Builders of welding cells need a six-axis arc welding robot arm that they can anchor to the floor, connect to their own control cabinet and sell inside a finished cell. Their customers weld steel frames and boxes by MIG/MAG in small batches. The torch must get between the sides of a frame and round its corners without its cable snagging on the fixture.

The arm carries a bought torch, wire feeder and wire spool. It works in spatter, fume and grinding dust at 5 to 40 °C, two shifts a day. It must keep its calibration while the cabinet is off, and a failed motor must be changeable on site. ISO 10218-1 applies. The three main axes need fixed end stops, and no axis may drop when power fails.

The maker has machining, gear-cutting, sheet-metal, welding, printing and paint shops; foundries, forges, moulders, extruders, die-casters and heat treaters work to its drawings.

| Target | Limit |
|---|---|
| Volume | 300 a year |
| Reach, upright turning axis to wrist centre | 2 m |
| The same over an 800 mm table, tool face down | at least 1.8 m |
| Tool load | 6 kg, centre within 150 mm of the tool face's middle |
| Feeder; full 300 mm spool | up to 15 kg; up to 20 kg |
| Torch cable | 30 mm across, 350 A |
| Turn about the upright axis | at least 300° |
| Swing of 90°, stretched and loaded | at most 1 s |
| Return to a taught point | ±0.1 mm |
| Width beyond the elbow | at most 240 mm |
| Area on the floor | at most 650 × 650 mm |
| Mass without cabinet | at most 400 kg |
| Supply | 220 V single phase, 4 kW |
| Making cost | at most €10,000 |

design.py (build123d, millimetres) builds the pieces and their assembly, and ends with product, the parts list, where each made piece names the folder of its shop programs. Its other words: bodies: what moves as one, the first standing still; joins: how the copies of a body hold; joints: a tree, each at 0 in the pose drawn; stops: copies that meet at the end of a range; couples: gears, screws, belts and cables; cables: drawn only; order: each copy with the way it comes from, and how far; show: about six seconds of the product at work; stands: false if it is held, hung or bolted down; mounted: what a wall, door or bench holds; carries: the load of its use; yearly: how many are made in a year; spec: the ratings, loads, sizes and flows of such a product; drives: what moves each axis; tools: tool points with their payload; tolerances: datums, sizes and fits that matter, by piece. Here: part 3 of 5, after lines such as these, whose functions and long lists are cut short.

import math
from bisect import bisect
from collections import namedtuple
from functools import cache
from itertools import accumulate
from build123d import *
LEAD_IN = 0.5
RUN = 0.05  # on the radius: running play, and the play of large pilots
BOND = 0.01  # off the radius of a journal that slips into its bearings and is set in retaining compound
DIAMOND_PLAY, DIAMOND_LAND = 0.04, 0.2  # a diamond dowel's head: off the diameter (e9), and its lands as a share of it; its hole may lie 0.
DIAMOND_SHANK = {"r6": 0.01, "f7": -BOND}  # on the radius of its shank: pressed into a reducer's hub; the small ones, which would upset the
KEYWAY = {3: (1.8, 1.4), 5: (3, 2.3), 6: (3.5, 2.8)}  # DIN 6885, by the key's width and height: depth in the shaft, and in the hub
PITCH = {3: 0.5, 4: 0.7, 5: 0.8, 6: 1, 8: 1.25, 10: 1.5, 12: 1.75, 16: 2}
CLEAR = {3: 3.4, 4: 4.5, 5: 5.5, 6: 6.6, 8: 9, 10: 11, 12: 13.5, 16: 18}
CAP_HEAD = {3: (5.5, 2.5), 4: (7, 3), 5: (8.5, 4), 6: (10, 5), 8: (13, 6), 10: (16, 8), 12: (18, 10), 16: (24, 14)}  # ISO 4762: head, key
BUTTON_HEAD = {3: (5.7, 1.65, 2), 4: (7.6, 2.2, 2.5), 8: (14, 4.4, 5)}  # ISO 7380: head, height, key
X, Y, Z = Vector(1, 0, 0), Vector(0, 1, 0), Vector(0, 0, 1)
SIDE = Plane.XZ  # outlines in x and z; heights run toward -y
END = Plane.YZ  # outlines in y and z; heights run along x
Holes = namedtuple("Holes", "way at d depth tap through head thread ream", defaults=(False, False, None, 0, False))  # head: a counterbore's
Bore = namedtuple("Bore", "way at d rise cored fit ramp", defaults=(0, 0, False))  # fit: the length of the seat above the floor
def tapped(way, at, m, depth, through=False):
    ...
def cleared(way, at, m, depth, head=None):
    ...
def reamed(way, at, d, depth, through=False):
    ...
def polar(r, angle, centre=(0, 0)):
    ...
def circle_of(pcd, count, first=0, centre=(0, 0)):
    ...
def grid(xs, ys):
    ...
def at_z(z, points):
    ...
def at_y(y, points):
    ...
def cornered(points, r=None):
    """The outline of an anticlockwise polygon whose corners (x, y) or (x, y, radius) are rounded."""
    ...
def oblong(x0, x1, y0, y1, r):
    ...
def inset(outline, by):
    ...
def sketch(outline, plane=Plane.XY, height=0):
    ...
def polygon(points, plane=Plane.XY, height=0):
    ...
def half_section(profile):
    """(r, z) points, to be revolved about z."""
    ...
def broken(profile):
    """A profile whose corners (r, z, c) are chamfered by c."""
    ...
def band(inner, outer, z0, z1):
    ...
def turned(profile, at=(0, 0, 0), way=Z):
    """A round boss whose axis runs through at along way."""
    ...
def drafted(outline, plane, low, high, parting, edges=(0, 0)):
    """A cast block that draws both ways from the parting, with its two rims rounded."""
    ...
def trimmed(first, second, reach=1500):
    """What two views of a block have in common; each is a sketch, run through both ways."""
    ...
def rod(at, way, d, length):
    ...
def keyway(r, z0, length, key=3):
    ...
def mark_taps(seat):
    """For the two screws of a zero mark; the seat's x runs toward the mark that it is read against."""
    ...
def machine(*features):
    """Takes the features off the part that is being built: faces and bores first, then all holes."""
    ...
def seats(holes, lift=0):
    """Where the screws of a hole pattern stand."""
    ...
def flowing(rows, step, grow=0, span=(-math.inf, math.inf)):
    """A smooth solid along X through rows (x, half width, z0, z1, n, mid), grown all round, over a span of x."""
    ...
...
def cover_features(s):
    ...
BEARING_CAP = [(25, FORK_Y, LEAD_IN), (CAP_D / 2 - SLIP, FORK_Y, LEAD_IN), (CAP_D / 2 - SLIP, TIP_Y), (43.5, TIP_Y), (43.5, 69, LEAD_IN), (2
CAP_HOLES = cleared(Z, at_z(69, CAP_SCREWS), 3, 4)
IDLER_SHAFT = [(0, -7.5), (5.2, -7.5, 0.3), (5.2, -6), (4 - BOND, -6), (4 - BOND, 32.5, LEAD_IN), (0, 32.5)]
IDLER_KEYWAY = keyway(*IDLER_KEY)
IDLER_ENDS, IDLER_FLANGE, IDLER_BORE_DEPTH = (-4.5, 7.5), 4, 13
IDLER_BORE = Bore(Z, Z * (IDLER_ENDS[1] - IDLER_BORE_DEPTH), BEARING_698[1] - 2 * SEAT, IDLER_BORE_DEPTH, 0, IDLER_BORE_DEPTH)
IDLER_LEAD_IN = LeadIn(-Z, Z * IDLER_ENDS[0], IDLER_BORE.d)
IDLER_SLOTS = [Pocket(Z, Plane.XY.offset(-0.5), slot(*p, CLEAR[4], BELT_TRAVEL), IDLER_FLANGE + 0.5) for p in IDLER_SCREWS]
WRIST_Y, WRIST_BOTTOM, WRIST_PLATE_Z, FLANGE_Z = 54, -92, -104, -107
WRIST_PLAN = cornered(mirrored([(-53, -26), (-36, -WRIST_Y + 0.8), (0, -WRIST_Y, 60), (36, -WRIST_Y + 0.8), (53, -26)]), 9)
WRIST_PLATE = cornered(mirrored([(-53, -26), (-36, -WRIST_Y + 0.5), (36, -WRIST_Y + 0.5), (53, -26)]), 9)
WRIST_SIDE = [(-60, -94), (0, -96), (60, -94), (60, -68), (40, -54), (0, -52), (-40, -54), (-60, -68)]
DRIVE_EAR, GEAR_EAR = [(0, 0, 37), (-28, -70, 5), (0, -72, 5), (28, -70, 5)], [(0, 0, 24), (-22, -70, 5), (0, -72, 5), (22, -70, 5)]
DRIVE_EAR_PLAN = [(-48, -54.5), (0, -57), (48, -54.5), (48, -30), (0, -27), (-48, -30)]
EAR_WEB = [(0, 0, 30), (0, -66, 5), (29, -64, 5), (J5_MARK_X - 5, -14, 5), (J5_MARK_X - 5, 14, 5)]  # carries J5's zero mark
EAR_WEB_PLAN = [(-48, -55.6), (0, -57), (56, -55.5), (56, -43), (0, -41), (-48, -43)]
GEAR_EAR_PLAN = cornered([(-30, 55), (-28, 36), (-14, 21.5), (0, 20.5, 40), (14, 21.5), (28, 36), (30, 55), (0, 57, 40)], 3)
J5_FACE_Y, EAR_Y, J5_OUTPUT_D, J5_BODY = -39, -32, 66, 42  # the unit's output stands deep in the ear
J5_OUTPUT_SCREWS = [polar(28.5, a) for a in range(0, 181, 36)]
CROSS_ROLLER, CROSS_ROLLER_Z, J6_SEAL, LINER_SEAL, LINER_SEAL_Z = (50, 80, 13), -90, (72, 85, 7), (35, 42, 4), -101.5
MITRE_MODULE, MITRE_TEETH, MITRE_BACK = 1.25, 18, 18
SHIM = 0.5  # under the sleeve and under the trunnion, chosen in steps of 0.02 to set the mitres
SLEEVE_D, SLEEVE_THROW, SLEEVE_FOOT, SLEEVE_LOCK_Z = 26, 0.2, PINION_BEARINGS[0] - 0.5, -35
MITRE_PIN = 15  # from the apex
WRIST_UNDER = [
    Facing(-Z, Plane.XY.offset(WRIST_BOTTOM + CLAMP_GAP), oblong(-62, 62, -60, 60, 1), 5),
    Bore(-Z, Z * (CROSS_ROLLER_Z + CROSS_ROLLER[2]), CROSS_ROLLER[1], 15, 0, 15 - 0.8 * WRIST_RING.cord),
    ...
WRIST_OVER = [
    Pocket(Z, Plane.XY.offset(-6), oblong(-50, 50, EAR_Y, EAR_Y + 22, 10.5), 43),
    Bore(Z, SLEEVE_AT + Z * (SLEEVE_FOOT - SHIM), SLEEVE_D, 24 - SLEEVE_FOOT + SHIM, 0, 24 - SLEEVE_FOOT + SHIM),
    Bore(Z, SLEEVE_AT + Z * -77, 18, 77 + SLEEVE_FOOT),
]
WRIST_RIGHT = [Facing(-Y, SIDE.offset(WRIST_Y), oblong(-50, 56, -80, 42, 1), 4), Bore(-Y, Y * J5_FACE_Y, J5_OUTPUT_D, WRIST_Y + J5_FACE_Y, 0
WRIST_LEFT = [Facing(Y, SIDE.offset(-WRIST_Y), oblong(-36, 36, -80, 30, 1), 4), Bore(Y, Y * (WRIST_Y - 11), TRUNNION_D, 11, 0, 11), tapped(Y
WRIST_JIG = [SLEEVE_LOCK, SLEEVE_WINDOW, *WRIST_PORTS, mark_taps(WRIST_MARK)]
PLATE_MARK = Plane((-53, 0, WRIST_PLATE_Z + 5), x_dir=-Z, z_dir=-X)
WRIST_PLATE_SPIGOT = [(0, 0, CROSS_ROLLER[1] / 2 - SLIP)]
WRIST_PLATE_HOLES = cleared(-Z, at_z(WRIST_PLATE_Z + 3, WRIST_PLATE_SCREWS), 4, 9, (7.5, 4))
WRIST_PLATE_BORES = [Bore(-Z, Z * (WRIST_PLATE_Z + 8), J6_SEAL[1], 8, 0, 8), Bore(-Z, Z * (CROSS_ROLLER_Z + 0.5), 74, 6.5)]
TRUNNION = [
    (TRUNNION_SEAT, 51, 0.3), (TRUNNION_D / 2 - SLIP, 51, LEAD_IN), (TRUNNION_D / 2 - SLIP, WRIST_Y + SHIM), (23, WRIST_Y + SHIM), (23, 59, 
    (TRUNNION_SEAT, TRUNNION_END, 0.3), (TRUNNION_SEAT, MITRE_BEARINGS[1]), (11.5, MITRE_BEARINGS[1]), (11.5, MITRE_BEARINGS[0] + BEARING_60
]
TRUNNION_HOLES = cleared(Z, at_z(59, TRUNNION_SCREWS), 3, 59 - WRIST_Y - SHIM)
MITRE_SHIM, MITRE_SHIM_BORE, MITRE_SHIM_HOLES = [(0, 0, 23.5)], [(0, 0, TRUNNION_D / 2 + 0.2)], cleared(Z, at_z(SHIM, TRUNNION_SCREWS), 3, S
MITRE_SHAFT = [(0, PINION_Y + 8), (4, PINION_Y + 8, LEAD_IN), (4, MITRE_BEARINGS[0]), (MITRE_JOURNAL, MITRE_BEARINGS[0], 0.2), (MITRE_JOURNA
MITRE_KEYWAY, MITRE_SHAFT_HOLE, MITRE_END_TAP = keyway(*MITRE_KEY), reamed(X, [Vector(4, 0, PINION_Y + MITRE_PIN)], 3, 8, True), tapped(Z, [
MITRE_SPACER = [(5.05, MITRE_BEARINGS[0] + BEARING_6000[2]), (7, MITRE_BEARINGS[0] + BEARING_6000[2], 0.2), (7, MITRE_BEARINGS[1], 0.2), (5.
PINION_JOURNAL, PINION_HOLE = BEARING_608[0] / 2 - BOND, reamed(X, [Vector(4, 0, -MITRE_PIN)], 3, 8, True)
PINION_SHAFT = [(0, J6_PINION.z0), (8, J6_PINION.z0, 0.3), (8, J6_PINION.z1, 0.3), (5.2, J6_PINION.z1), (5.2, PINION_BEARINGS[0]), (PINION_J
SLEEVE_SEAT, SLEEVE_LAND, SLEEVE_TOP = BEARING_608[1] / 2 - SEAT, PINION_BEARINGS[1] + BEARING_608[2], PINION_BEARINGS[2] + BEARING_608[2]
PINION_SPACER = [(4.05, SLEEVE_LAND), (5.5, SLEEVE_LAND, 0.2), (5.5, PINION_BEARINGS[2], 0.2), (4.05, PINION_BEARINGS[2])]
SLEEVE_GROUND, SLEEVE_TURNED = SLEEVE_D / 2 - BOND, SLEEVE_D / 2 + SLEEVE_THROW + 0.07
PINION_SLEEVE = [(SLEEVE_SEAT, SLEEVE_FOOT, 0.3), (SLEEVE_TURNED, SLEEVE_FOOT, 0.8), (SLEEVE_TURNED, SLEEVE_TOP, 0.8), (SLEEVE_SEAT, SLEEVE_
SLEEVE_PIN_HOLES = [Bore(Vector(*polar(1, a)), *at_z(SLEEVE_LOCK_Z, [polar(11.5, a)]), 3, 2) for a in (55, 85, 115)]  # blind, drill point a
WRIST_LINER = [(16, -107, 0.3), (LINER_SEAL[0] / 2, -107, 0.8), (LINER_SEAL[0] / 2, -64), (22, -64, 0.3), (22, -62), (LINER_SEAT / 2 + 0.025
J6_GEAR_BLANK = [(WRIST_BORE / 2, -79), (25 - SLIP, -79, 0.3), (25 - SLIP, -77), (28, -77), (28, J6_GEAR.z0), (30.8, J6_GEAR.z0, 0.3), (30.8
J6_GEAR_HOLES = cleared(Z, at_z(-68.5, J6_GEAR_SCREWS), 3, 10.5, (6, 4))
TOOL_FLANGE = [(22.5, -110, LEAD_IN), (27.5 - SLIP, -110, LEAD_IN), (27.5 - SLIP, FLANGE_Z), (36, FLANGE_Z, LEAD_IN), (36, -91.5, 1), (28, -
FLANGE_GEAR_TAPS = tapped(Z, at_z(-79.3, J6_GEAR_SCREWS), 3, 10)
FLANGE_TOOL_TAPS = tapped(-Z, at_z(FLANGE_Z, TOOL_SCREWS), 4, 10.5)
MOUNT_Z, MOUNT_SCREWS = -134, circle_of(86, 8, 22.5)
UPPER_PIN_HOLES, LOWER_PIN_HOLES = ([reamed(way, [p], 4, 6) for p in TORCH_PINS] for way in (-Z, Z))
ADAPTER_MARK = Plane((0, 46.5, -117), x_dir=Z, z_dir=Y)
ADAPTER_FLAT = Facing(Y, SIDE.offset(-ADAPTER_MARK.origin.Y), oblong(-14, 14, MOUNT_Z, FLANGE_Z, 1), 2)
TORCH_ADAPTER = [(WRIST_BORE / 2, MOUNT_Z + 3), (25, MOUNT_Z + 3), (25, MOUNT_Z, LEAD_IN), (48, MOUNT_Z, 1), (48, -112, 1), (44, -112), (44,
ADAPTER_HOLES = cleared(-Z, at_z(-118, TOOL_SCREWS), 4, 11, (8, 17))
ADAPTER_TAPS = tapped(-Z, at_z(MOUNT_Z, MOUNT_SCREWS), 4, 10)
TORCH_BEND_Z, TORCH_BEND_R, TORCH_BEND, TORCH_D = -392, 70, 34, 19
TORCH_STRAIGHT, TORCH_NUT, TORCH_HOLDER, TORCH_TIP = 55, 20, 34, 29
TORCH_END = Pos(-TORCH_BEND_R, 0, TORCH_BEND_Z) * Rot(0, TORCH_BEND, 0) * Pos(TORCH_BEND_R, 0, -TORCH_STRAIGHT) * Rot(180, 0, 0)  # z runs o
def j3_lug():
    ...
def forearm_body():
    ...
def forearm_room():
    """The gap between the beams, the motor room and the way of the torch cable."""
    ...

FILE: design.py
def make_forearm():
    with BuildPart() as forearm:
        add(forearm_body())
        add(forearm_room(), mode=Mode.SUBTRACT)
        machine(*bay_features(-1), *bay_features(1), *FOREARM_ROOT, FORK_MARK_TAPS, *ROOT_CLAMP_HOLES, *FORK_CLAMP_TAPS)
    return forearm.part


def cover_shell(wall):
    """The right cover's outside, or the room under it; it rises toward -y from its joint face."""
    with BuildPart() as shell:
        loft([sketch(inset(FOREARM, wall + by), SIDE, h) for h, by in ((-2 - wall, -0.2), (7 - wall / 2, 0.3), (COVER_RISE + 1 - wall, 11 - wall / 2))], ruled=True)
        loft([polygon([(10, -100), (10, 100), (wall - high + fall, 100), (wall - high, 10), (wall - high, -100)], END, x) for x, high, fall in COVER_CROWN], ruled=True, mode=Mode.INTERSECT)
    return shell.part


@cache
def cover_body(s):
    with BuildPart() as cover:
        add(cover_shell(0))
        (x0, low, _), (x1, high, _) = COVER_CROWN[1:3]
        for rib in COVER_RIBS:
            a, b = (Vector(x, 2.2 - low - (high - low) * (x - x0) / (x1 - x0), z) for x, z in rib)
            length = (b - a).length
            add(turned([(0, -2), (2.4, 0), (3.8, 8), (3.8, length - 8), (2.4, length), (0, length + 2)], a, b - a))
        if s > 0:
            mirror(about=Plane.XZ, mode=Mode.REPLACE)
    return cover.part


@cache
def cover_room(s):
    with BuildPart() as room:
        add(cover_shell(COVER_WALL))
        add([drafted([(x, z, 7)], SIDE, -8, COVER_RISE, COVER_RISE) for x, z in COVER_SCREWS], mode=Mode.SUBTRACT)
        if s > 0:
            mirror(about=Plane.XZ, mode=Mode.REPLACE)
    return room.part


def make_cover(s):
    with BuildPart() as cover:
        add(cover_body(s))
        add(cover_room(s), mode=Mode.SUBTRACT)
        machine(*sum(cover_features(s), []))
    return cover.part


def make_right_cover():
    return make_cover(-1)


def make_left_cover():
    return make_cover(1)


@cache
def wrist_body():
    with BuildPart() as wrist:
        add(trimmed(sketch(WRIST_PLAN), polygon(WRIST_SIDE, SIDE)))
        add(trimmed(sketch(DRIVE_EAR, SIDE), polygon(DRIVE_EAR_PLAN)))
        add(trimmed(sketch(EAR_WEB, SIDE), polygon(EAR_WEB_PLAN)))
        add(trimmed(sketch(GEAR_EAR, SIDE), sketch(GEAR_EAR_PLAN)))
    return wrist.part

def make_wrist_body():
    with BuildPart() as wrist:
        add(wrist_body())
        machine(*WRIST_UNDER, *WRIST_OVER, *WRIST_RIGHT, *WRIST_LEFT, *WRIST_JIG)
    return wrist.part


# ================================================================ Plates
def plate(outline, thickness, *holes, cutouts=()):
    with BuildPart() as sheet:
        extrude(sketch(outline), thickness)
        for cutout in cutouts:
            extrude(sketch(cutout), thickness, mode=Mode.SUBTRACT)
        machine(*holes)
    return sheet.part


def sheet_holes(points, m, thickness=COVER_SHEET):
    return cleared(Z, at_z(thickness, points), m, thickness)


def make_floor_plate():
    return plate(FLOOR_PLATE, PLATE, ANCHORS, VENT)


def make_top_plate():
    return plate(TOP_PLATE, PLATE, SPARE_HOLES, PEDESTAL_TAPS, PEDESTAL_DOWELS)


def make_rib():
    return plate(RIB, RIB_THICK)


def make_column():
    with BuildPart() as column:
        with BuildSketch():
            RectangleRounded(COLUMN, COLUMN, COLUMN_CORNER)
            RectangleRounded(COLUMN - 2 * COLUMN_WALL, COLUMN - 2 * COLUMN_WALL, COLUMN_CORNER - COLUMN_WALL, mode=Mode.SUBTRACT)
        extrude(amount=COLUMN_HEIGHT)
    return column.part


def make_connector_plate():
    return plate(CONNECTOR_PLATE, CONNECTOR_SHEET, PLATE_HOLES, CONNECTOR_TAPS, BATTERY_LID_TAPS, WELD_SOCKET_HOLE, GAS_HOLE, cutouts=CONNECTOR_OPENINGS)


def make_battery_lid():
    """Comes off with the board, so that the cell is changed from outside."""
    return plate(BATTERY_LID, LID_SHEET, sheet_holes(BATTERY_LID_SCREWS, 4, LID_SHEET), STANDOFF_HOLES)


def make_battery_board():
    """Feeds the six encoders from one lithium cell while the cabinet is off."""
    return plate(BOARD_OUTLINE, BOARD_THICK, Holes(Z, at_z(BOARD_THICK, BOARD_SCREWS), 3.2, BOARD_THICK, through=True), HOLDER_PEGS)


def make_name_plate():
    return plate(NAME_PLATE, NAME_SHEET)


def make_zero_mark():
    return plate(MARK, MARK_THICK, sheet_holes(MARK_SCREWS, 3, MARK_THICK))


def make_stop_dog():
    return plate(STOP_DOG, STOP_THICK, STOP_HOLES, DOG_DOWELS)


def make_stop_block():
    return plate(STOP_BLOCK, BLOCK_THICK, BLOCK_STEP, BLOCK_HOLES)


def make_mitre_shim():
    return plate(MITRE_SHIM, SHIM, MITRE_SHIM_HOLES, cutouts=[MITRE_SHIM_BORE])


def make_side_plate():
    return plate(SIDE_PLATE, COVER_SHEET, sheet_holes(SIDE_SCREWS, 4))


def make_front_plate():
    return plate(FRONT_PLATE, COVER_SHEET, sheet_holes(FRONT_SCREWS, 4))


def make_under_plate():
    return plate(UNDER_PLATE, COVER_SHEET, sheet_holes(UNDER_SCREWS, 4))


def make_belt_cover():
    return plate(REAR_COVER, COVER_SHEET, sheet_holes(REAR_SCREWS, 4), cutouts=[REAR_OPENING])


def make_j4_motor_plate():
    return plate(J4_PLATE, J4_PLATE_THICK, J4_PLATE_BORE, J4_PLATE_TAPS, cutouts=J4_PLATE_SLOTS)


def make_wrist_motor_plate():
    return plate(MOTOR_PLATE, WRIST_PLATE_THICK, MOTOR_PLATE_BORE, MOTOR_PLATE_TAPS, cutouts=MOTOR_PLATE_SLOTS)


def make_feeder_bracket():
    return plate(FEEDER_PLATE, FEEDER_SHEET, FEEDER_PLATE_HOLES, FEEDER_FOOT_HOLES, BRACKET_TIE_TAP)


def make_spool_bracket():
    """Carries the spool's spindle and, on a shelf, the wire conduit."""
    x0, x1 = SPOOL_SHELF_X
    outer, bend_z = SPOOL_SHEET + SPOOL_BEND, SPOOL_TOP - SPOOL_SHEET - SPOOL_BEND
    with BuildPart() as bracket:
        extrude(sketch(cornered(SPOOL_BRACKET, 0.01), SIDE, -BRACKET_Y), SPOOL_SHEET, dir=Y)
        with BuildSketch(END.offset(x0)):
            with Locations((BRACKET_Y + outer, bend_z)):
                Circle(outer)
                Circle(SPOOL_BEND, mode=Mode.SUBTRACT)
                Rectangle(outer, outer, align=(Align.MAX, Align.MIN), mode=Mode.INTERSECT)
            with Locations((BRACKET_Y + outer, SPOOL_TOP)):
                Rectangle(SPOOL_SHELF - outer, SPOOL_SHEET, align=(Align.MIN, Align.MAX))
            with Locations((BRACKET_Y, bend_z)):
                Rectangle(SPOOL_SHEET, 1, align=(Align.MIN, Align.MAX))
        extrude(amount=x1 - x0)
        machine(SPOOL_HOLES, SPINDLE_HOLE, CONDUIT_HOLE)
    return bracket.part


# ================================================================ Turned pieces and gears
def lathe_piece(profile, *features):
    with BuildPart() as piece:
        revolve(half_section(broken(profile)), Axis.Z)
        machine(*features)
    return piece.part


def flank(module, teeth, backlash):
    """Radius and half angle of an involute tooth of 20 degrees, from root to tip."""
    pitch = module * teeth / 2
    base, root, tip = pitch * math.cos(math.radians(20)), pitch - 1.25 * module, pitch + module
    involute = lambda r: math.tan(a := math.acos(min(base / r, 1))) - a
    half = (math.pi * module / 2 - backlash) / (2 * pitch) + involute(pitch)
    start = max(base, root)
    return [(r, half - involute(r)) for r in [root] * (root < base) + [start + (tip - start) * t for t in (0, 0.3, 0.65, 1)]]


def gear_sketch(gear, height):
    side, edges = flank(gear.module, gear.teeth, gear.backlash), []
    side[-1] = (side[-1][0] + 0.05, side[-1][1] - 0.02 / side[-1][0])  # the blank sets the tips
    for k in range(gear.teeth):
        middle, step = math.tau * k / gear.teeth, math.tau / gear.teeth
        up, down, following = ([Vector(*polar(r, math.degrees(middle + turn + way * a)), height) for r, a in side] for turn, way in ((0, -1), (0, 1), (step, -1)))
        for points in (up, down):
            edges += [Edge.make_line(*points[:2])] * (len(points) > 4) + [Edge.make_three_point_arc(points[-4], points[-2], points[-1])]
        edges += [Edge.make_line(up[-1], down[-1]), Edge.make_line(down[0], following[0])]
    return Face(Wire(edges))


def cut_teeth(gear):
    rim = sketch([(0, 0, gear.module * (gear.teeth / 2 + 3))], height=gear.z0)
    add(Solid.extrude(Face(rim.outer_wire(), [gear_sketch(gear, gear.z0).outer_wire()]), Z * (gear.z1 - gear.z0)), mode=Mode.SUBTRACT, clean=False)


def make_cable_tube():
    """Takes the cables through J1."""
    return lathe_piece(CABLE_TUBE, TUBE_HOLES)


def make_tube_liner():
    """Turns with the turret inside the fixed tube, so that no lead rubs on steel."""
    return lathe_piece(TUBE_LINER)


def make_stop_pin():
    return lathe_piece(STOP_PIN)


def make_j1_ring():
    return lathe_piece(J1_RING, RING_FLAT, RING_HOLES, RING_TAPS, RING_DOWEL, mark_taps(RING_MARK))


def make_j1_centre_gear():
    with BuildPart() as gear:
        revolve(half_section(broken(CENTRE_GEAR)), Axis.Z)
        machine(CENTRE_HOLES)
        cut_teeth(J1_GEAR)
    return gear.part


def make_j1_pinion():
    with BuildPart() as pinion:
        revolve(half_section(broken(PINION_BLANK)), Axis.Z)
        with Locations((0, 0, J1_PINION.z0)):
            Box(PINION_KEYWAY, SERVO_130.key, 40, align=(Align.MIN, Align.CENTER, Align.MIN), mode=Mode.SUBTRACT)
        machine(PINION_TAP)
        cut_teeth(J1_PINION)
    return pinion.part


def make_gland_flange():
    return lathe_piece(GLAND, GLAND_HOLES)


def pulley_groove(pulley):
    _, radius, depth, _ = HTD[pulley.pitch]
    return [(tip_radius(pulley) - depth + radius, 0, radius), (tip_radius(pulley) + 2, 0, radius)]


def pulley_grooves(pulley):
    groove = sketch(pulley_groove(pulley))
    add([Rot(0, 0, 360 * (k + 0.5) / pulley.teeth) * Solid.extrude(groove, Z * pulley.width) for k in range(pulley.teeth)], mode=Mode.SUBTRACT, clean=False)


def make_j4_pulley():
    with BuildPart() as pulley:
        revolve(half_section(broken(J4_PULLEY)), Axis.Z)
        machine(J4_PULLEY_HOLES)
        pulley_grooves(J4_DRIVEN)
    return pulley.part


def make_guide_tube():
    return lathe_piece(GUIDE_TUBE)


def make_bearing_cap():
    return lathe_piece(BEARING_CAP, CAP_HOLES)


def make_idler_shaft():
    return lathe_piece(IDLER_SHAFT, IDLER_KEYWAY)


def make_idler_seat():
    """Slides to tension the second J6 belt."""
    with BuildPart() as seat:
        extrude(sketch(IDLER_SEAT), IDLER_FLANGE)
        extrude(sketch([(0, 0, IDLER_CUP / 2)], height=IDLER_ENDS[0]), IDLER_ENDS[1] - IDLER_ENDS[0])
        machine(IDLER_BORE, IDLER_LEAD_IN, *IDLER_SLOTS)
    return seat.part


def make_trunnion():
    return lathe_piece(TRUNNION, TRUNNION_HOLES)


def make_mitre_shaft():
    return lathe_piece(MITRE_SHAFT, MITRE_KEYWAY, MITRE_SHAFT_HOLE, MITRE_END_TAP)


def make_mitre_spacer():
    return lathe_piece(MITRE_SPACER)


def make_pinion_sleeve():
    """Holds the pinion's bearings. Its outside is ground off centre: turning it sets the spur pair's play."""
    with BuildPart() as sleeve:
        revolve(half_section(broken(PINION_SLEEVE)), Axis.Z)
        extrude(sketch([(SLEEVE_THROW, 0, SLEEVE_GROUND)], height=SLEEVE_FOOT), SLEEVE_TOP - SLEEVE_FOOT, mode=Mode.INTERSECT)
        machine(*SLEEVE_PIN_HOLES)
    return sleeve.part


def make_pinion_spacer():
    return lathe_piece(PINION_SPACER)


def make_j6_pinion():
    with BuildPart() as pinion:
        revolve(half_section(broken(PINION_SHAFT)), Axis.Z)
        machine(PINION_HOLE)
        cut_teeth(J6_PINION)
    return pinion.part


def make_j6_gear():
    with BuildPart() as gear:
        revolve(half_section(broken(J6_GEAR_BLANK)), Axis.Z)
        machine(J6_GEAR_HOLES)
        cut_teeth(J6_GEAR)
    return gear.part


def make_wrist_liner():
    """Keeps the torch cable off the turning gear and flange; the flange's inner seal runs on it."""
    return lathe_piece(WRIST_LINER)


def make_wrist_plate():
    with BuildPart() as cap:
        extrude(sketch(WRIST_PLATE, height=WRIST_PLATE_Z), WRIST_BOTTOM - WRIST_PLATE_Z)
        extrude(sketch(WRIST_PLATE_SPIGOT, height=WRIST_BOTTOM), CROSS_ROLLER_Z - WRIST_BOTTOM)
        machine(*WRIST_PLATE_BORES, WRIST_PLATE_HOLES, mark_taps(PLATE_MARK))
    return cap.part


def make_tool_flange():
    return lathe_piece(TOOL_FLANGE, FLANGE_GEAR_TAPS, FLANGE_TOOL_TAPS, UPPER_PIN_HOLES[0])


def make_torch_adapter():
    return lathe_piece(TORCH_ADAPTER, ADAPTER_FLAT, ADAPTER_HOLES, ADAPTER_TAPS, LOWER_PIN_HOLES[0], UPPER_PIN_HOLES[1], mark_taps(ADAPTER_MARK))


# ================================================================ Bought parts
def threads_of(*patterns):
    return [{"male": False, "d": h.d, "pitch": PITCH[h.d], "from": list(p), "to": list(p - h.way * h.depth)} for h in patterns for p in h.at]


def thread(male, d, pitch, start, end):
    return {"male": male, "d": d, "pitch": pitch, "from": list(start), "to": list(end)}


@cache
def cap_screw(m, length):
    head, key = CAP_HEAD[m]
    with BuildPart() as screw:
        revolve(half_section(broken([(0, -length), (m / 2, -length, min(0.12 * m, 0.6)), (m / 2, 0), (head / 2, 0), (head / 2, m, m / 10), (0, m)])), Axis.Z)
        with BuildSketch(Plane.XY.offset(m)):
            RegularPolygon(key / 2, 6, major_radius=False)
        extrude(amount=-0.55 * m, mode=Mode.SUBTRACT)
    return screw.part


@cache
def button_screw(m, length):
    head, height, key = BUTTON_HEAD[m]
    with BuildPart() as screw:
        with BuildSketch(SIDE):
            with BuildLine():
                Polyline((0.2 * head, height), (0, height), *broken([(0, -length), (m / 2, -length, min(0.12 * m, 0.6)), (m / 2, 0)]), (head / 2, 0), (head / 2, 0.15 * height))
                ThreePointArc((head / 2, 0.15 * height), (0.37 * head, 0.68 * height), (0.2 * head, height))
            make_face()
        revolve(axis=Axis.Z)
        with BuildSketch(Plane.XY.offset(height)):
            RegularPolygon(key / 2, 6, major_radius=False)
        extrude(amount=-0.55 * height, mode=Mode.SUBTRACT)
    return screw.part


@cache
def set_screw(m, length):
    with BuildPart() as screw:
        revolve(half_section(broken([(0, -length), (m / 2, -length, min(0.12 * m, 0.6)), (m / 2, 0), (0, 0)])), Axis.Z)
        with BuildSketch():
            RegularPolygon(m / 4, 6, major_radius=False)
        extrude(amount=-0.39 * length, mode=Mode.SUBTRACT)
    return screw.part


@cache
def sleeve(bore, outer, width):
    return lathe_piece([(bore / 2, 0), (outer / 2, 0), (outer / 2, width), (bore / 2, width)])


def inner_ring(bore, outer, width):
    return sleeve(bore, round(bore + 0.32 * (outer - bore), 1), width)


@cache
def outer_ring(bore, outer, width, flange=None):
    inner = round(bore + 0.32 * (outer - bore), 1) + 0.4
    foot = [(flange[0] / 2, 0), (flange[0] / 2, flange[1]), (outer / 2, flange[1])] if flange else [(outer / 2, 0, LEAD_IN)]
    return lathe_piece([(inner / 2, 0), *foot, (outer / 2, width, LEAD_IN), (inner / 2, width)])


def oil_seal(bore, outer, width):
    r, rim, k = bore / 2, outer / 2, min((outer - bore) / 13, 1)
    return lathe_piece([(r + k, 0), (rim, 0), (rim, width, 0.5 * k), (rim - 2 * k, width), (rim - 2 * k, 2 * k), (r + 2.5 * k, 2 * k), (r + 2.5 * k, width - k), (r, width - k), (r, width - 3 * k)])


def o_ring(bore, cord):
    with BuildPart() as ring:
        Torus((bore + cord) / 2, cord / 2)
    return ring.part


@cache
def dowel(d, length):
    return lathe_piece([(0, 0), (d / 2, 0, d / 10), (d / 2, length, d / 10), (0, length)])


def diamond_pin(d, length, shank):
    """Its round shank is set in the plate in retaining compound; above it, it is relieved on both sides of x."""
    with BuildPart() as pin:
        add(dowel(d - 2 * BOND, length))
        for s in (-1, 1):
            extrude(polygon([(s * x * d, y * d) for x, y in ((0.3, 0), (0.1, 0.6), (0.6, 0.6), (0.6, -0.6), (0.1, -0.6))], height=shank), length, dir=Z, mode=Mode.SUBTRACT)
    return pin.part


@cache
def diamond_dowel(d, length, fit):
    """Its round half is fast in a reamed hole. Its head is relieved on both sides of x, so that it only clocks what a pilot centres."""
    r, half, land = d / 2, length / 2, DIAMOND_LAND * d / 2
    shank, head = r + DIAMOND_SHANK[fit], r - DIAMOND_PLAY / 2
    with BuildPart() as pin:
        revolve(half_section(broken([(0, 0), (shank, 0, d / 10), (shank, half), (head, half), (head, length, d / 10), (0, length)])), Axis.Z)
        for s in (-1, 1):
            extrude(polygon([(s * x, y) for x, y in ((0.7 * r, 0), (land, 0.95 * r), (land, d), (d, d), (d, -d), (land, -d), (land, -0.95 * r))], height=half), half, dir=Z, mode=Mode.SUBTRACT)
    return pin.part


def parallel_key(r, z0, length, key=3):
    """As it lies in its shaft."""
    seat = keyway(r, z0, length, key)
    with BuildPart() as bar:
        extrude(sketch(seat.outline, seat.plane), key, dir=X)
    return bar.part


def hub_keyway(bore, key, z0, z1):
    return Solid.make_box(bore / 2 + KEYWAY[key][1], key, z1 - z0, Plane((0, -key / 2, z0)))


def servo_section(servo):
    half, notch = servo.square / 2, servo.pcd / 2 / math.sqrt(2) - CAP_HEAD[servo.screw][0] / 2 - 0.7
    return cornered([(x * a - y * b, x * b + y * a) for a, b in ((1, 0), (0, 1), (-1, 0), (0, -1)) for x, y in ((half, notch), (notch, notch), (notch, half))], servo.square / 25)


def cooling_ribs(servo, front, back):
    grooves = [Rot(0, 0, a) * Solid.make_box(5, 4, front - back, Plane((servo.square / 2 - 2.5, 9 * k - 2, back))) for a in (0, 90, 180, 270) for k in range(-4, 5)]
    add(grooves, mode=Mode.SUBTRACT)


def servo_stator(servo):
    half, journal = servo.square / 2, servo.shaft / 2 + 3 + RUN
    with BuildPart() as stator:
        extrude(sketch(oblong(-half, half, -half, half, half / 6)), -servo.flange)
        extrude(sketch(servo_section(servo)), -servo.stator)
        revolve(half_section(broken([(0, 0), (servo.pilot / 2, 0), (servo.pilot / 2, servo.spigot, LEAD_IN), (0, servo.spigot)])), Axis.Z)
        if servo.square > 100:
            cooling_ribs(servo, -servo.flange - 8, -servo.stator)
            extrude(sketch(oblong(-29, 29, half - 4, half + 38, 5), height=-15), -50)  # terminal box and power plug
            add(rod((0, half + 20, -65), -Z, 30, 48))
        elif servo.square > 40:
            extrude(sketch(oblong(-12, 12, half - 2, half + 14, 3), height=30 - servo.stator), -28)
        revolve(half_section([(0, servo.spigot), (journal, servo.spigot), (journal, -servo.flange - 4), (half * 0.5, -servo.flange - 4), (half * 0.5, 6 - servo.stator), (journal, 6 - servo.stator), (journal, -servo.stator), (0, -servo.stator)]), Axis.Z, mode=Mode.SUBTRACT)
        machine(servo_holes(servo))
    return stator.part

def servo_holes(servo):
    return cleared(-Z, at_z(-servo.flange, servo_screws(servo)), servo.screw, servo.flange)


def servo_end_tap(servo):
    return tapped(Z, [Z * servo.stub], 6, 16)


def servo_rotor(servo):
    r, drum, front, back, tail = servo.shaft / 2, servo.square / 4 - 0.4, -servo.flange - 4 - RUN, 6 - servo.stator + RUN, -servo.stator - servo.brake - 6
    with BuildPart() as rotor:
        revolve(half_section(broken([(0, tail), (r + 3, tail), (r + 3, back), (drum, back), (drum, front), (r + 3, front), (r + 3, servo.shoulder), (r, servo.shoulder), (r, servo.stub, LEAD_IN), (0, servo.stub)])), Axis.Z)
        add(parallel_key(r, servo.shoulder + 2, servo.stub - servo.shoulder - 4, servo.key))
        if servo.square > 60:
            machine(servo_end_tap(servo))
    return rotor.part


def servo_brake(servo):
    with BuildPart() as brake:
        extrude(sketch(servo_section(servo), height=-servo.stator), -servo.brake)
        add(rod(Z * -servo.stator, -Z, servo.shaft + 7, servo.brake), mode=Mode.SUBTRACT)
        if servo.square > 100:
            cooling_ribs(servo, -servo.stator, -servo.stator - servo.brake)
    return brake.part


def servo_encoder(servo):
    top, r = -servo.stator - servo.brake, min(servo.square * 0.33, servo.square / 2 - 6)
    with BuildPart() as encoder:
        revolve(half_section(broken([(r - 3, top), (r, top), (r, top - servo.cap, r / 8), (0, top - servo.cap), (0, top - servo.cap + 8), (r - 3, top - servo.cap + 8)])), Axis.Z)
        add(rod((0, r - 2, top - servo.cap / 2), Y, min(servo.cap / 2, 14), min(servo.square / 2 - r + 2, 18)))  # keyed plug
    return encoder.part


def unit_holes(unit):
    return cleared(Z, at_z(unit.flange, unit_screws(unit)), unit.screw, unit.flange)


def cycloid_case(unit):
    """Pin ring and the outer races of the main bearings; the discs and cranks are inside the unit."""
    r, pilot, race = unit.output / 2 + RUN, unit.pilot / 2, unit.output / 2 + 6 + RUN
    groove = [(pilot, -6.5), (pilot - 2.4, -6.5), (pilot - 2.4, -2.5), (pilot, -2.5)]
    return lathe_piece([(r, -unit.spigot), (pilot, -unit.spigot, LEAD_IN), *groove, (pilot, 0), (unit.outer / 2, 0, LEAD_IN), (unit.outer / 2, unit.flange, LEAD_IN), (pilot, unit.flange), (pilot, unit.body, 1), (r, unit.body), (r, unit.body - 10), (race, unit.body - 10), (race, 2), (r, 2)], unit_holes(unit))


def carrier(unit, inside, *holes):
    r, race, low = unit.output / 2, unit.output / 2 + 6, 1 - unit.spigot
    return lathe_piece([(r, low), (r, 2 + RUN), (race, 2 + RUN), (race, unit.body - 10 - RUN), (r, unit.body - 10 - RUN), (r, unit.face, LEAD_IN), *inside, (inside[-1][0], low)], *holes)


J1_OUTPUT_TAPS = tapped(Z, at_z(J1_UNIT.face, J1_OUTPUT_SCREWS), 12, 21)
J2_OUTPUT_TAPS = tapped(Z, at_z(J2_UNIT.face, J2_HUB_SCREWS), 10, 20)
J3_OUTPUT_TAPS = tapped(Z, at_z(J3_UNIT.face, J3_HUB_SCREWS), 8, 15)
J1_INPUT_TAPS = tapped(Z, at_z(187 - BASE_TOP, CENTRE_SCREWS), 5, 13)
J4_CASE_TAPS = tapped(-Z, at_z(0, J4_CASE_SCREWS), 5, 13)
J4_OUTPUT_TAPS = tapped(Z, at_z(J4_FACE_X - J4_SEAT_X, NECK_SCREWS), 6, 15, True)
J4_INPUT_TAPS = tapped(-Z, at_z(J4_INPUT_X - J4_SEAT_X, J4_PULLEY_SCREWS), 3, 8)
J5_OUTPUT_TAPS = tapped(Z, at_z(TIP_Y + J5_FACE_Y, [(x, -z) for x, z in J5_OUTPUT_SCREWS]), 4, 10)
J5_CASE_HOLES = cleared(-Z, at_z(-8, TIP_SCREWS), 3, 8)
J5_SHAFT_SHOULDER = TIP_Y + J5_FACE_Y - J5_BODY - 0.5
J5_END_TAP = tapped(-Z, [Z * (J5_SHAFT_SHOULDER - 9.3)], 4, 10)
FEEDER_TAPS = tapped(-Z, at_z(BRACKET_Z, FEEDER_FEET), 8, 10, True)
# Rolls, wire inlet and socket are at welding voltage. They sit on the drive's plastic frame alone, 12 or more from the steel case and from the frame's screws.
DRIVE_X, DRIVE_Y, DRIVE_WALL = (FEEDER_X[0] + 22, FEEDER_X[1] - 14), FEEDER_Y[0] - 8, 12
DRIVE_TAPS = tapped(-Y, at_y(DRIVE_Y, [(-118, 266), (4, 266), (-58, 186)]), 5, 9, True)
DRIVE_HOLES = cleared(-Y, [p - Y * DRIVE_WALL for p in DRIVE_TAPS.at], 5, DRIVE_WALL)
SOCKET_AT, SOCKET_SPIGOT, SOCKET_FLANGE = Vector(DRIVE_X[1], *J4_AT), (20, 18), 6
SOCKET_TAPS = tapped(X, [SOCKET_AT + Z * dz for dz in (-25, 25)], 6, 16)  # in moulded-in brass inserts
SOCKET_HOLES = cleared(X, [p + X * SOCKET_FLANGE for p in SOCKET_TAPS.at], 6, SOCKET_FLANGE)
WIRE_INLET = Vector(FEEDER_X[0] - 26, *J4_AT)
INPUT_GEARS = {J2_UNIT: (SERVO_130, 40, J2_MOTOR_Y - J2_SEAT_Y + 40), J3_UNIT: (SERVO_80, 32, J3_MOTOR_Y - J3_SEAT_Y + 22)}  # motor, sleeve, tip above the motor's face


def j1_output():
    return carrier(J1_UNIT, [(50.5, J1_UNIT.face), (50.5, 54), (46 + RUN, 54), (46 + RUN, 46), (49, 46), (49, 36), (36, 36)], J1_OUTPUT_TAPS)


def j1_input():
    return lathe_piece([(J1_HOLLOW, 36 + RUN), (49 - RUN, 36 + RUN), (49 - RUN, 46 - RUN), (46, 46 - RUN), (46, 187 - BASE_TOP, LEAD_IN), (J1_HOLLOW, 187 - BASE_TOP)], J1_INPUT_TAPS)


def closed_output(unit, taps, outlet, dowel_at):
    grease_way = Holes(Z, at_z(unit.face, [outlet]), 8, unit.face + unit.spigot, through=True)
    return carrier(unit, [(0, unit.face), (0, unit.face - 14), (unit.bore / 2 + 0.2, unit.face - 14)], taps, grease_way, reamed(Z, at_z(unit.face, [dowel_at]), taps.d, taps.d + 2))


def input_gear(unit):
    """Sits on the motor's keyed shaft; its teeth are inside the unit."""
    servo, outer, tip = INPUT_GEARS[unit]
    with BuildPart() as gear:
        revolve(half_section(broken([(servo.shaft / 2, servo.shoulder, LEAD_IN), (outer / 2, servo.shoulder), (outer / 2, servo.stub + 8, 2), (unit.bore / 2, servo.stub + 8), (unit.bore / 2, tip, 1), (5.5, tip), (5.5, servo.stub + 8), (3.3, servo.stub + 8), (3.3, servo.stub + 1), (servo.shaft / 2, servo.stub + 1)])), Axis.Z)
        add(hub_keyway(servo.shaft, servo.key, servo.shoulder, servo.stub), mode=Mode.SUBTRACT)
    return gear.part


def j4_case():
    r = J4_INPUT_D / 2 + RUN
    return lathe_piece([(r, -4), (44, -4, LEAD_IN), (44, 0), (55, 0, LEAD_IN), (55, 34), (59, 34), (59, 43), (55, 43), (55, 46), (r, 46), (r, 26), (42, 26), (42, 8), (r, 8)], J4_CASE_TAPS)


def j4_output():
    face, r = J4_FACE_X - J4_SEAT_X, J4_OUTPUT_D / 2
    return lathe_piece([(55 + RUN, 30), (r, 30, LEAD_IN), (r, face, LEAD_IN), (J4_BORE / 2, face), (J4_BORE / 2, 47), (55 + RUN, 47), (55 + RUN, 43 + RUN), (59 + RUN, 43 + RUN), (59 + RUN, 34 - RUN), (55 + RUN, 34 - RUN)], J4_OUTPUT_TAPS, reamed(Z, at_z(face, [NECK_DOWEL_AT]), 6, 8))


def j4_input():
    end, r = J4_INPUT_X - J4_SEAT_X, J4_INPUT_D / 2
    return lathe_piece([(J4_BORE / 2, end), (r, end, LEAD_IN), (r, 8 + RUN), (42 - RUN, 8 + RUN), (42 - RUN, 26 - RUN), (r, 26 - RUN), (r, 46), (J4_BORE / 2, 46)], J4_INPUT_TAPS)


def j5_case():
    r, rear = J5_OUTPUT_D / 2 + RUN, TIP_Y + J5_FACE_Y - J5_BODY
    return lathe_piece([(7 + RUN, rear), (30, rear, 1), (30, -8), (44, -8, LEAD_IN), (44, 0), (J5_PILOT / 2, 0), (J5_PILOT / 2, 8, LEAD_IN), (r, 8), (r, 2 + RUN), (r + 1.5, 2 + RUN), (r + 1.5, -3 - RUN), (23 + RUN, -3 - RUN), (23 + RUN, -8 - RUN), (7 + RUN, -8 - RUN)], J5_CASE_HOLES)


def j5_output():
    r, face = J5_OUTPUT_D / 2, TIP_Y + J5_FACE_Y
    return lathe_piece([(0, face), (0, 12), (23 + RUN, 12), (23 + RUN, -3), (r + 1.5, -3), (r + 1.5, 2), (r, 2), (r, face, LEAD_IN)], J5_OUTPUT_TAPS)


def j5_input():
    end = J5_END_TAP.at[0].Z
    with BuildPart() as shaft:
        revolve(half_section(broken([(0, end), (5, end, 0.3), (5, J5_SHAFT_SHOULDER), (7, J5_SHAFT_SHOULDER), (7, -8), (23, -8), (23, 12 - RUN), (0, 12 - RUN)])), Axis.Z)
        add(parallel_key(5, end + 0.8, 8))
        machine(J5_END_TAP)
    return shaft.part


def pulley_tap(p):
    """The set screw's hole, over the key: in the hub, or between the teeth where there is no hub to hold it."""
    r, z = (p.hub_d / 2, -p.flange - p.hub / 2) if p.hub > 5 else (tip_radius(p), p.width / 2)
    return tapped(X, [Vector(r, 0, z)], 4, r - p.bore / 2 - KEYWAY[p.key][1], True)


def pulley_screw(p):
    return Plane((p.bore / 2 - KEYWAY[p.key][0] + p.key + 4, 0, pulley_tap(p).at[0].Z), z_dir=X).location * set_screw(4, 4)


def pulley_face(p):
    """Where the end washer lies."""
    return Pos(0, 0, p.width + p.flange - p.recess)


def timing_pulley(p):
    with BuildPart() as pulley:
        revolve(band(p.bore, 2 * tip_radius(p), 0, p.width), Axis.Z)
        pulley_grooves(p)
        for z in (-p.flange, p.width) * bool(p.flange):
            revolve(band(p.bore, 2 * tip_radius(p) + p.pitch + 1, z, z + p.flange), Axis.Z)
        if p.hub:
            revolve(band(p.bore, p.hub_d, -p.flange - p.hub, -p.flange), Axis.Z)
        add(hub_keyway(p.bore, p.key, -p.flange - p.hub, p.width + p.flange), mode=Mode.SUBTRACT)
        if p.recess is None:
            machine(pulley_tap(p))
        elif p.recess:
            machine(Bore(Z, pulley_face(p).position, 13, p.recess))
    return pulley.part


def belt_loop(a, a_at, b, b_at):
    return [(*a_at, tip_radius(a)), (*b_at, tip_radius(b))]


def timing_belt(loop, pitch, width):
    return plate(inset(loop, -HTD[pitch][3]), width, cutouts=[loop])


def belt_name(loop, pitch, width):
    return f"timing belt HTD {round(sketch(inset(loop, -HTD[pitch][0])).outer_wire().length / pitch) * pitch}-{pitch}M-{width}"


J4_BELT = (belt_loop(J4_DRIVER, J4_MOTOR_AT, J4_DRIVEN, J4_AT), 5, 12)
J5_BELT = (belt_loop(J5_DRIVER, J5_MOTOR_AT, J5_DRIVEN, (0, 0)), 3, 9)
J6_FIRST_BELT = (belt_loop(J6_DRIVER, J6_MOTOR_AT, J6_IDLER_BIG, IDLER_AT), 3, 9)
J6_SECOND_BELT = (belt_loop(J6_IDLER_SMALL, IDLER_AT, J6_DRIVEN, (0, 0)), 5, 9)


def mitre_gear():
    """The pitch cones meet at the origin; the hub points down z."""
    cone, pitch = math.cos(math.pi / 4), MITRE_MODULE * MITRE_TEETH / 2
    side = []
    for r, a in flank(MITRE_MODULE, MITRE_TEETH / cone, J6_BACKLASH):
        rise = (r - pitch / cone) * cone
        side.append(((pitch + rise) / (pitch - rise), math.degrees(a / cone)))
    star = [polar(slope, 360 * k / MITRE_TEETH + way * a) for k in range(MITRE_TEETH) for way in (-1, 1) for slope, a in side[::-way]]
    with BuildPart() as gear:
        loft([polygon([(x * h, y * h) for x, y in star], height=-h) for h in (6, 13)], ruled=True)
        revolve(half_section([(4, -8.6), (6.8, -8.6), (8.6, -6.8), (12.4, -10.1), (9.9, -12.6), (4, -12.6)]), Axis.Z, mode=Mode.INTERSECT)
        revolve(half_section([(4, -12), (8.5, -12), (8.5, 0.5 - MITRE_BACK), (6.2, 0.5 - MITRE_BACK), (6.2, -MITRE_BACK), (4, -MITRE_BACK)]), Axis.Z)
        machine(reamed(X, [Vector(8.5, 0, -MITRE_PIN)], 3, 17, True))
    return gear.part


def cross_roller(outer):
    bore, diameter, width = CROSS_ROLLER
    edge, race = (diameter / 2, 32 + RUN) if outer else (bore / 2, 32)
    return lathe_piece([(edge, 0, 0.3), (race, 0), (race, 4), (race + 2.5, width / 2), (race, width - 4), (race, width), (edge, width, 0.3)])


EYES = {5: (12, 24, 13, 8), 10: (25, 45, 25, 17), 16: (35, 63, 35, 27)}  # DIN 580: collar, ring outside and inside, shank


def eye_bolt(m):
    collar, outer, inner, shank = EYES[m]
    with BuildPart() as eye:
        revolve(half_section([(0, -shank), (m / 2, -shank), (m / 2, 0), (collar / 2, 0), (collar / 2, 0.4 * m), (0.3 * collar, 0.8 * m), (0, 0.8 * m)]), Axis.Z)
        with Locations((0, 0, outer / 2 + 0.1 * m)):
            Torus((outer + inner) / 4, (outer - inner) / 4, rotation=(0, 90, 0))
    return eye.part


def j2_buffer():
    """Its screws' heads lie deep inside it, and clamp its steel plate; drawn as one solid"""
    outline = oblong(-J2_BUFFER_WIDTH / 2, J2_BUFFER_WIDTH / 2, -J2_BUFFER_HEIGHT / 2, J2_BUFFER_HEIGHT / 2, 2)
    return plate(outline, J2_BUFFER_LENGTH, cleared(Z, at_z(J2_BUFFER_PLATE, J2_BUFFER_SCREWS), 4, J2_BUFFER_PLATE, (7.5, J2_BUFFER_LENGTH)))


def j3_buffer():
    """Its screw's head lies deep inside it, and clamps its steel sleeve; drawn as one solid"""
    return lathe_piece([(6.2, 0), (BUFFER_D / 2, 0), (BUFFER_D / 2, BUFFER_LENGTH, 1), (9.3, BUFFER_LENGTH), (9.3, BUFFER_SEAT), (6.2, BUFFER_SEAT)])


def stud_length(centre, tap):
    """From the middle of a harness clamp to the end of its stud."""
    return (centre - tap.at[0]).length + tap.depth - 2


def harness_clamp(bore, stud, nut=None):
    """The harness runs along x; the stud points down z."""
    with BuildPart() as clamp:
        with BuildSketch(END):
            Circle(bore / 2 + 3)
            Rectangle(bore + 22, 5)
        extrude(amount=8, both=True)
        add([rod((0, 0, 0), -Z, 10, stud), rod((0, 0, 0), -Z, 14, min(bore / 2 + 12, stud))])
        extrude(sketch([(0, 0, bore / 2)], END), 9, both=True, mode=Mode.SUBTRACT)
        if nut:
            machine(nut)
    return clamp.part


ARM_CLAMP_NUT = tapped(-Z, [Z * (ARM_WALL - ARM_CLAMP_Z)], 8, 9, True)


def lead_tie(loop):
    """A tie on a post that screws in at the origin; the leads run along x through the loop."""
    with BuildPart() as tie:
        extrude(sketch(inset(loop, -1.2), END), 2, both=True)
        add([rod((0, 0, 0), -Z, 5, TIE_THREAD), rod((0, 0, 0), Z, 5, loop[0][1] - loop[0][2] - 0.3)])
        extrude(sketch(loop, END), 3, both=True, mode=Mode.SUBTRACT)
    return tie.part


def earth_lug():
    with BuildPart() as lug:
        extrude(sketch([(0, 0, 6), (11, 0, 3)]), 1)
        add(rod((11, 0, 0), Z, 5, 14))
        machine(Holes(Z, [Z], 6.4, 1, through=True))
    return lug.part


def hex_nut(d, across, height):
    with BuildPart() as nut:
        with BuildSketch():
            RegularPolygon(across / 2, 6, major_radius=False)
            Circle(d / 2, mode=Mode.SUBTRACT)
        extrude(amount=height)
    return nut.part


CONNECTOR_HOLES = cleared(Z, at_z(5.5, CONNECTOR_SCREWS), 4, 5.5)


def heavy_connector():
    """Panel housing with its hood locked on; the cabinet's cable leaves by the gland."""
    with BuildPart() as plug:
        extrude(sketch(oblong(-21.5, 21.5, -57, 57, 4)), CONNECTOR_HOLES.depth)
        extrude(sketch(oblong(-17, 17, -42.5, 42.5, 3)), -16)
        extrude(sketch(oblong(-21.5, 21.5, -46.5, 46.5, 5)), 28)
        loft([sketch(oblong(-20.5, 20.5, -45.5, 45.5, 5), height=28), sketch(oblong(-19, 19, -40, 40, 6), height=92)], ruled=True)
        add([rod((-25, y, 22), X, 12, 50) for y in (-30, 30)] + [rod((0, 0, 92), Z, 30, 14)])
        machine(CONNECTOR_HOLES)
    return plug.part


def weld_socket():
    return lathe_piece([(0, -24), (8, -24), (8, -14), (WELD_SOCKET_D / 2, -14), (WELD_SOCKET_D / 2, 0), (20, 0), (20, 22, 2), (6.5, 22), (6.5, 2), (0, 2)])


JUNCTION_HOLES, JUNCTION_LENGTH = cleared(Z, at_z(4, [(-26, 0), (26, 0)]), 4, 4), 38


def harness_junction():
    with BuildPart() as plug:
        extrude(sketch([(-26, 0, 6), (0, 0, 24), (26, 0, 6), (0, 0, 24)]), 4)
        revolve(half_section(broken([(0, 0), (21, 0), (21, 12), (22, 12), (22, 28), (20, 28), (20, JUNCTION_LENGTH, 2), (0, JUNCTION_LENGTH)])), Axis.Z)
        machine(JUNCTION_HOLES)
    return plug.part


def gland_insert(strands):
    """Grips the harness's three cables, so that no pull reaches the junction."""
    return plate([(0, 0, 21.3)], 20, Holes(Z, at_z(20, strands), 11.8, 20, through=True))


def foam_wrap():
    with BuildPart() as wrap:
        add(flowing(FOAM_ROWS, 13), clean=False)
        add(flowing(ARM_SKIN, 24, -0.3, (FOAM_ROWS[0][0] - 50, FOAM_ROWS[-1][0] + 50)), mode=Mode.SUBTRACT, clean=False)
        add(j3_lug(), mode=Mode.SUBTRACT, clean=False)
    return wrap.part


SPINDLE_TAP = tapped(-Z, [Vector(0, 0, 0)], 12, 27)
BULKHEAD_THREAD, GAS_INLET = 18, Vector(FEEDER_X[1], 40, 160)
SPINDLE_SEAT = SPOOL_Y - BRACKET_Y - SPOOL_SHEET


def spool_spindle():
    end = SPINDLE_SEAT + SPOOL_WIDTH + 16
    return lathe_piece([(0, 0), (50, 0), (50, SPINDLE_SEAT), (25, SPINDLE_SEAT), (25, end, 1), (18, end), (18, 36), (0, 36)], SPINDLE_TAP)


def spool_reel():
    r, w = SPOOL_D / 2, SPOOL_WIDTH
    with BuildPart() as reel:
        revolve(half_section([(25.5, 0), (r, 0), (r, 6), (100, 6), (100, w - 6), (r, w - 6), (r, w), (r - 4, w), (r - 4, w - 3), (96, w - 3), (96, 50), (30, 50), (30, w), (25.5, w)]), Axis.Z)
        with Locations((0, 0, w - 3)), PolarLocations(122, 24):
            Box(50, 2.5, 3, align=(Align.CENTER, Align.CENTER, Align.MIN))
    return reel.part


def spool_nut():
    return lathe_piece([(25, 0), (40, 0), (40, 4), (33, 4), (33, 16, 1), (25, 16)])


def bulkhead_coupling():
    with BuildPart() as fitting:
        revolve(half_section([(2, -BULKHEAD_THREAD), (6, -BULKHEAD_THREAD), (6, 0), (8, 0), (8, 14), (11, 16), (11, 40), (8, 46), (2, 46)]), Axis.Z)
        with BuildSketch():
            RegularPolygon(11, 6)
            Circle(2, mode=Mode.SUBTRACT)
        extrude(amount=8)
    return fitting.part


def feeder_body():
    (x0, x1), (y0, y1) = FEEDER_X, FEEDER_Y
    with BuildPart() as body:
        extrude(sketch(oblong(x0, x1, y0, y1, 6), height=BRACKET_Z), FEEDER_TOP - BRACKET_Z)
        extrude(sketch(oblong(x0 + 3, x1 - 3, y0 + 3, y1 - 3, 4), height=BRACKET_Z + 10), FEEDER_TOP - BRACKET_Z - 13, mode=Mode.SUBTRACT)
        extrude(sketch(oblong(x0 + 4, x1, LID_Y + 3, y0 + 8, 4), height=BRACKET_Z), 10)  # tray
        extrude(sketch(oblong(x0, x1, -26, y0 + 8, 4), height=FEEDER_TOP - 8), 8)  # roof
        add([rod((x, *LID_HINGE), X, 16, 44) for x in (x0 + 36, x1 - 50)])
        near, far = (polar(s, 180 - LID_OPEN, polar(1, 90 - LID_OPEN, LID_HINGE)) for s in (9, 20))
        extrude(polygon([(near[0], FEEDER_TOP - 1), (far[0], FEEDER_TOP - 1), far, near], END, -60), 30, dir=X)  # the open lid rests here
        with Locations(*[(x, y1, z) for x in (x0 + 48, x1 - 68) for z in (176, 196, 268, 288)]):  # louvres
            Box(50, 7, 7)
        add(rod((-56, y0, 178), Y, 70, 110))  # feed motor; its shafts are insulated from the rolls
        extrude(sketch(oblong(DRIVE_X[0], DRIVE_X[1] - 12, 146, 276, 6), SIDE, -y0 - 1), y0 + 1 - DRIVE_Y)  # drive plate
        add(rod(GAS_INLET, X, 12, 12))  # to the gas valve
        machine(FEEDER_TAPS, DRIVE_TAPS)
    return body.part


def feeder_drive():
    """Four rolls on an insulating frame, with two pressure screws and the wire inlet."""
    (x0, x1), front, (low, high) = DRIVE_X, DRIVE_Y - DRIVE_WALL, (J4_HEIGHT - 34, J4_HEIGHT + 34)
    with BuildPart() as drive:
        extrude(sketch(oblong(x0, x1, 176, 276, 4), SIDE, -DRIVE_Y), DRIVE_WALL)
        add([turned([(0, 0), (18, 0), (18, 9), (17, 10), (18, 11), (18, 20, 1), (6, 20), (6, 28, 1), (0, 28)], (x, front, J4_HEIGHT + dz), -Y) for x, dz in grid((-92, -20), (-18.5, 18.5))])
        for start, end, knob in ((x0, x0 + 20, x0 + 10), (x1 - 28, x1, x1 - 10)):
            extrude(sketch(oblong(start, end, low, high, 4), SIDE, -front), front + 20)
            add(turned([(0, 0), (4, 0), (4, 12), (10, 12, 1), (10, 38, 2), (0, 38)], (knob, -4, high)))
        add(turned([(0, 0), (7, 0), (8, 8), (11, 26), (11, x0 - WIRE_INLET.X), (0, x0 - WIRE_INLET.X)], WIRE_INLET, X))
        add([rod(WIRE_INLET, X, 2, x0 + 21 - WIRE_INLET.X), rod(SOCKET_AT, -X, 2, 29)], mode=Mode.SUBTRACT)
        machine(Bore(X, SOCKET_AT - X * SOCKET_SPIGOT[1], *SOCKET_SPIGOT, 0, SOCKET_SPIGOT[1]), DRIVE_HOLES, SOCKET_TAPS)
    return drive.part


def feeder_socket():
    """The torch cable's connector and the welding cable's stud; a spigot takes the cable's pull, and two screws its twist."""
    r, length = SOCKET_SPIGOT[0] / 2 - RUN, SOCKET_SPIGOT[1] - 1
    with BuildPart() as socket:
        add(turned([(0, -length), (r, -length, LEAD_IN), (r, 0), (13, 0), (13, 30), (19, 30), (19, 52, 1), (16, 52), (16, 66, 1), (0, 66)], SOCKET_AT, X))
        extrude(sketch([(0, SOCKET_TAPS.at[0].Z, 7), (*J4_AT, 13.5), (0, SOCKET_TAPS.at[1].Z, 7), (*J4_AT, 13.5)], END, SOCKET_AT.X), SOCKET_FLANGE, dir=X)
        add(rod(SOCKET_AT + X * 16, -Y, 18, 44))
        add(rod(SOCKET_AT - X * length, X, 2, length + 66), mode=Mode.SUBTRACT)
        machine(SOCKET_HOLES)
    return socket.part


LID_WINDOWS = [cornered([(-151, 196), (-92, 196), (-74, 232), (-74, 274), (-151, 274)], 9), cornered([(-24, 196), (34, 196), (34, 274), (-46, 274), (-46, 232)], 9)]
LID_LATCH, LID_SEAM = oblong(-76, -45, 166, 214, 4), 182


def feeder_lid():
    x0, x1 = FEEDER_X
    knee, top = FEEDER_TOP - 14, FEEDER_TOP + 8
    with BuildPart() as lid:
        extrude(polygon([(LID_Y, BRACKET_Z + 10), (LID_Y + 2, BRACKET_Z + 10), (LID_Y + 2, knee - 1), (-50, top - 2), (-32, top - 2), (-32, top), (-51, top), (LID_Y, knee)], END, x0), x1 - x0, dir=X)
        for x in (x0, x1 - 2):
            extrude(polygon([(LID_Y, 262), (-58, 282), (-32, 290), (-32, top), (-51, top), (LID_Y, knee)], END, x), 2, dir=X)
        for opening in (*LID_WINDOWS, inset(LID_LATCH, 2)):
            extrude(sketch(opening, SIDE, -LID_Y), -2, mode=Mode.SUBTRACT)
        with Locations(((x0 + x1) / 2, LID_Y, LID_SEAM)):
            Box(x1 - x0, 1.2, 1.2, mode=Mode.SUBTRACT)
    return lid.part


def feeder_latch():
    with BuildPart() as latch:
        extrude(sketch(LID_LATCH), 3)
        extrude(sketch(inset(LID_LATCH, 2)), -8)
        extrude(sketch(inset(oblong(-76, -45, 190, 214, 7), 5), height=3), -6, mode=Mode.SUBTRACT)  # finger pull
    return latch.part


MOUNT_HOLES = cleared(-Z, at_z(MOUNT_Z - 8, MOUNT_SCREWS), 4, 8, (8.5, 45))
TORCH_SEAT_Z, SWIVEL_Z, SWIVEL_COLLAR = -259, (-215, -66), (-165, -155)


def collision_mount():
    low, high = SWIVEL_COLLAR
    outside = [(25, MOUNT_Z + 2.5, LEAD_IN), (25, MOUNT_Z), (46.5, MOUNT_Z, LEAD_IN), (46.5, -166), (42, -166), (42, -169), (41, -169), (41, -173), (42, -173), (42, -180), (32, -180), (32, -248), (24, TORCH_SEAT_Z), (18, TORCH_SEAT_Z), (18, -275, 1)]
    inside = [(TORCH_D / 2, -275), (TORCH_D / 2, SWIVEL_Z[0]), (15.5 + RUN, SWIVEL_Z[0]), (15.5 + RUN, low - RUN), (20 + RUN, low - RUN), (20 + RUN, high + RUN), (15.5 + RUN, high + RUN), (15.5 + RUN, MOUNT_Z + 2.5)]
    return lathe_piece(outside + inside, MOUNT_HOLES, LOWER_PIN_HOLES[1])


def torch_swivel():
    """The standing half of the mount's rotary coupling for current, gas, wire and the switch's pair. It is pushed into the wrist's liner, so J6 doesn't twist the torch cable."""
    (foot, top), (low, high) = SWIVEL_Z, SWIVEL_COLLAR
    return lathe_piece([(3, foot + RUN), (15.5, foot + RUN), (15.5, low), (20, low), (20, high), (15.5, high), (15.5, FLANGE_Z + 1), (16.02, FLANGE_Z + 2), (16.02, FLANGE_Z + 12), (15.5, FLANGE_Z + 14), (15.5, top, LEAD_IN), (3, top)])


def mount_boot():
    return lathe_piece([(42, -166), (44.5, -166), (44.5, -176), (46, -180), (46, -190), (44, -192), (44, -196), (45, -199), (44, -211), (38, -216), (36, -218), (36, -226, 1), (32, -226), (32, -214), (40, -208), (42, -180), (42, -173), (41, -173), (41, -169), (42, -169)])


def torch_nut():
    with BuildPart() as nut:
        revolve(half_section(broken([(18, TORCH_SEAT_Z), (23.5, TORCH_SEAT_Z, 1), (23.5, -283), (19, -290), (19, -297, 2), (TORCH_D / 2, -297), (TORCH_D / 2, -277), (18, -277)])), Axis.Z)
        add([rod((*p, -262), -Z, 6, 24) for p in circle_of(50, 10)], mode=Mode.SUBTRACT)
    return nut.part


def torch_neck():
    with BuildPart() as neck:
        add(rod(Z * -230, -Z, TORCH_D, -TORCH_BEND_Z - 230))
        revolve(sketch([(0, 0, TORCH_D / 2)], height=TORCH_BEND_Z), Axis((-TORCH_BEND_R, 0, TORCH_BEND_Z), Y), TORCH_BEND)
        add(TORCH_END * rod((0, 0, 0), -Z, TORCH_D, TORCH_STRAIGHT))
    return neck.part


def nozzle_seat():
    """The gas nozzle, which is pushed on here to weld, is off, as it is for teaching."""
    return lathe_piece([(0, 0), (10.5, 0), (10.5, 12), (9, 12), (9, 14), (10.5, 14), (10.5, TORCH_NUT, 1), (0, TORCH_NUT)])


def contact_tip():
    end = TORCH_NUT + TORCH_HOLDER
    return lathe_piece([(0, TORCH_NUT), (5.5, TORCH_NUT), (5.5, end - 6), (4, end), (3.2, end), (3.2, end + TORCH_TIP - 10), (1.8, end + TORCH_TIP), (0, end + TORCH_TIP)])


# ================================================================ Where things stand
def facing(frame, at, way, x=X):
    return frame * Plane(at, x_dir=x, z_dir=way).location


def heading(angle):
    return Vector(*polar(1, angle))


def screws(frame, holes, length, lift=0, kind=cap_screw):
    return [frame * seat * kind(holes.d if holes.tap else next(m for m, d in CLEAR.items() if d == holes.d), length) for seat in seats(holes, lift)]


def dowels(frame, holes, length):
    """Half in the hole, half out of it."""
    return [frame * seat * dowel(holes.d, length) for seat in seats(holes, -length / 2)]


def beside_pilot(frame, hole, pilot, length, fit):
    """A diamond dowel, half in the hole, with one relief toward the pilot's centre."""
    at = hole.at[0]
    return facing(frame, at + hole.way * (length / 2), -hole.way, at - pilot) * diamond_dowel(hole.d, length, fit)


def tie_loop(height):
    row = [(y, height, d / 2) for d, y, _ in LEADS]
    return row[1:] + row[2::-1]


def face_ring(frame, seal):
    return facing(frame, seal.at - seal.way * (0.4 * seal.cord), seal.way) * o_ring(seal.bore, seal.cord)


def case_ring(frame, unit):
    return frame * Pos(0, 0, -4.5) * o_ring(unit.pilot - 5, 3)


STAND = Pos(PEDESTAL_X, 0, 0)
OUTSIDE_X = BOX_REAR - CONNECTOR_SHEET
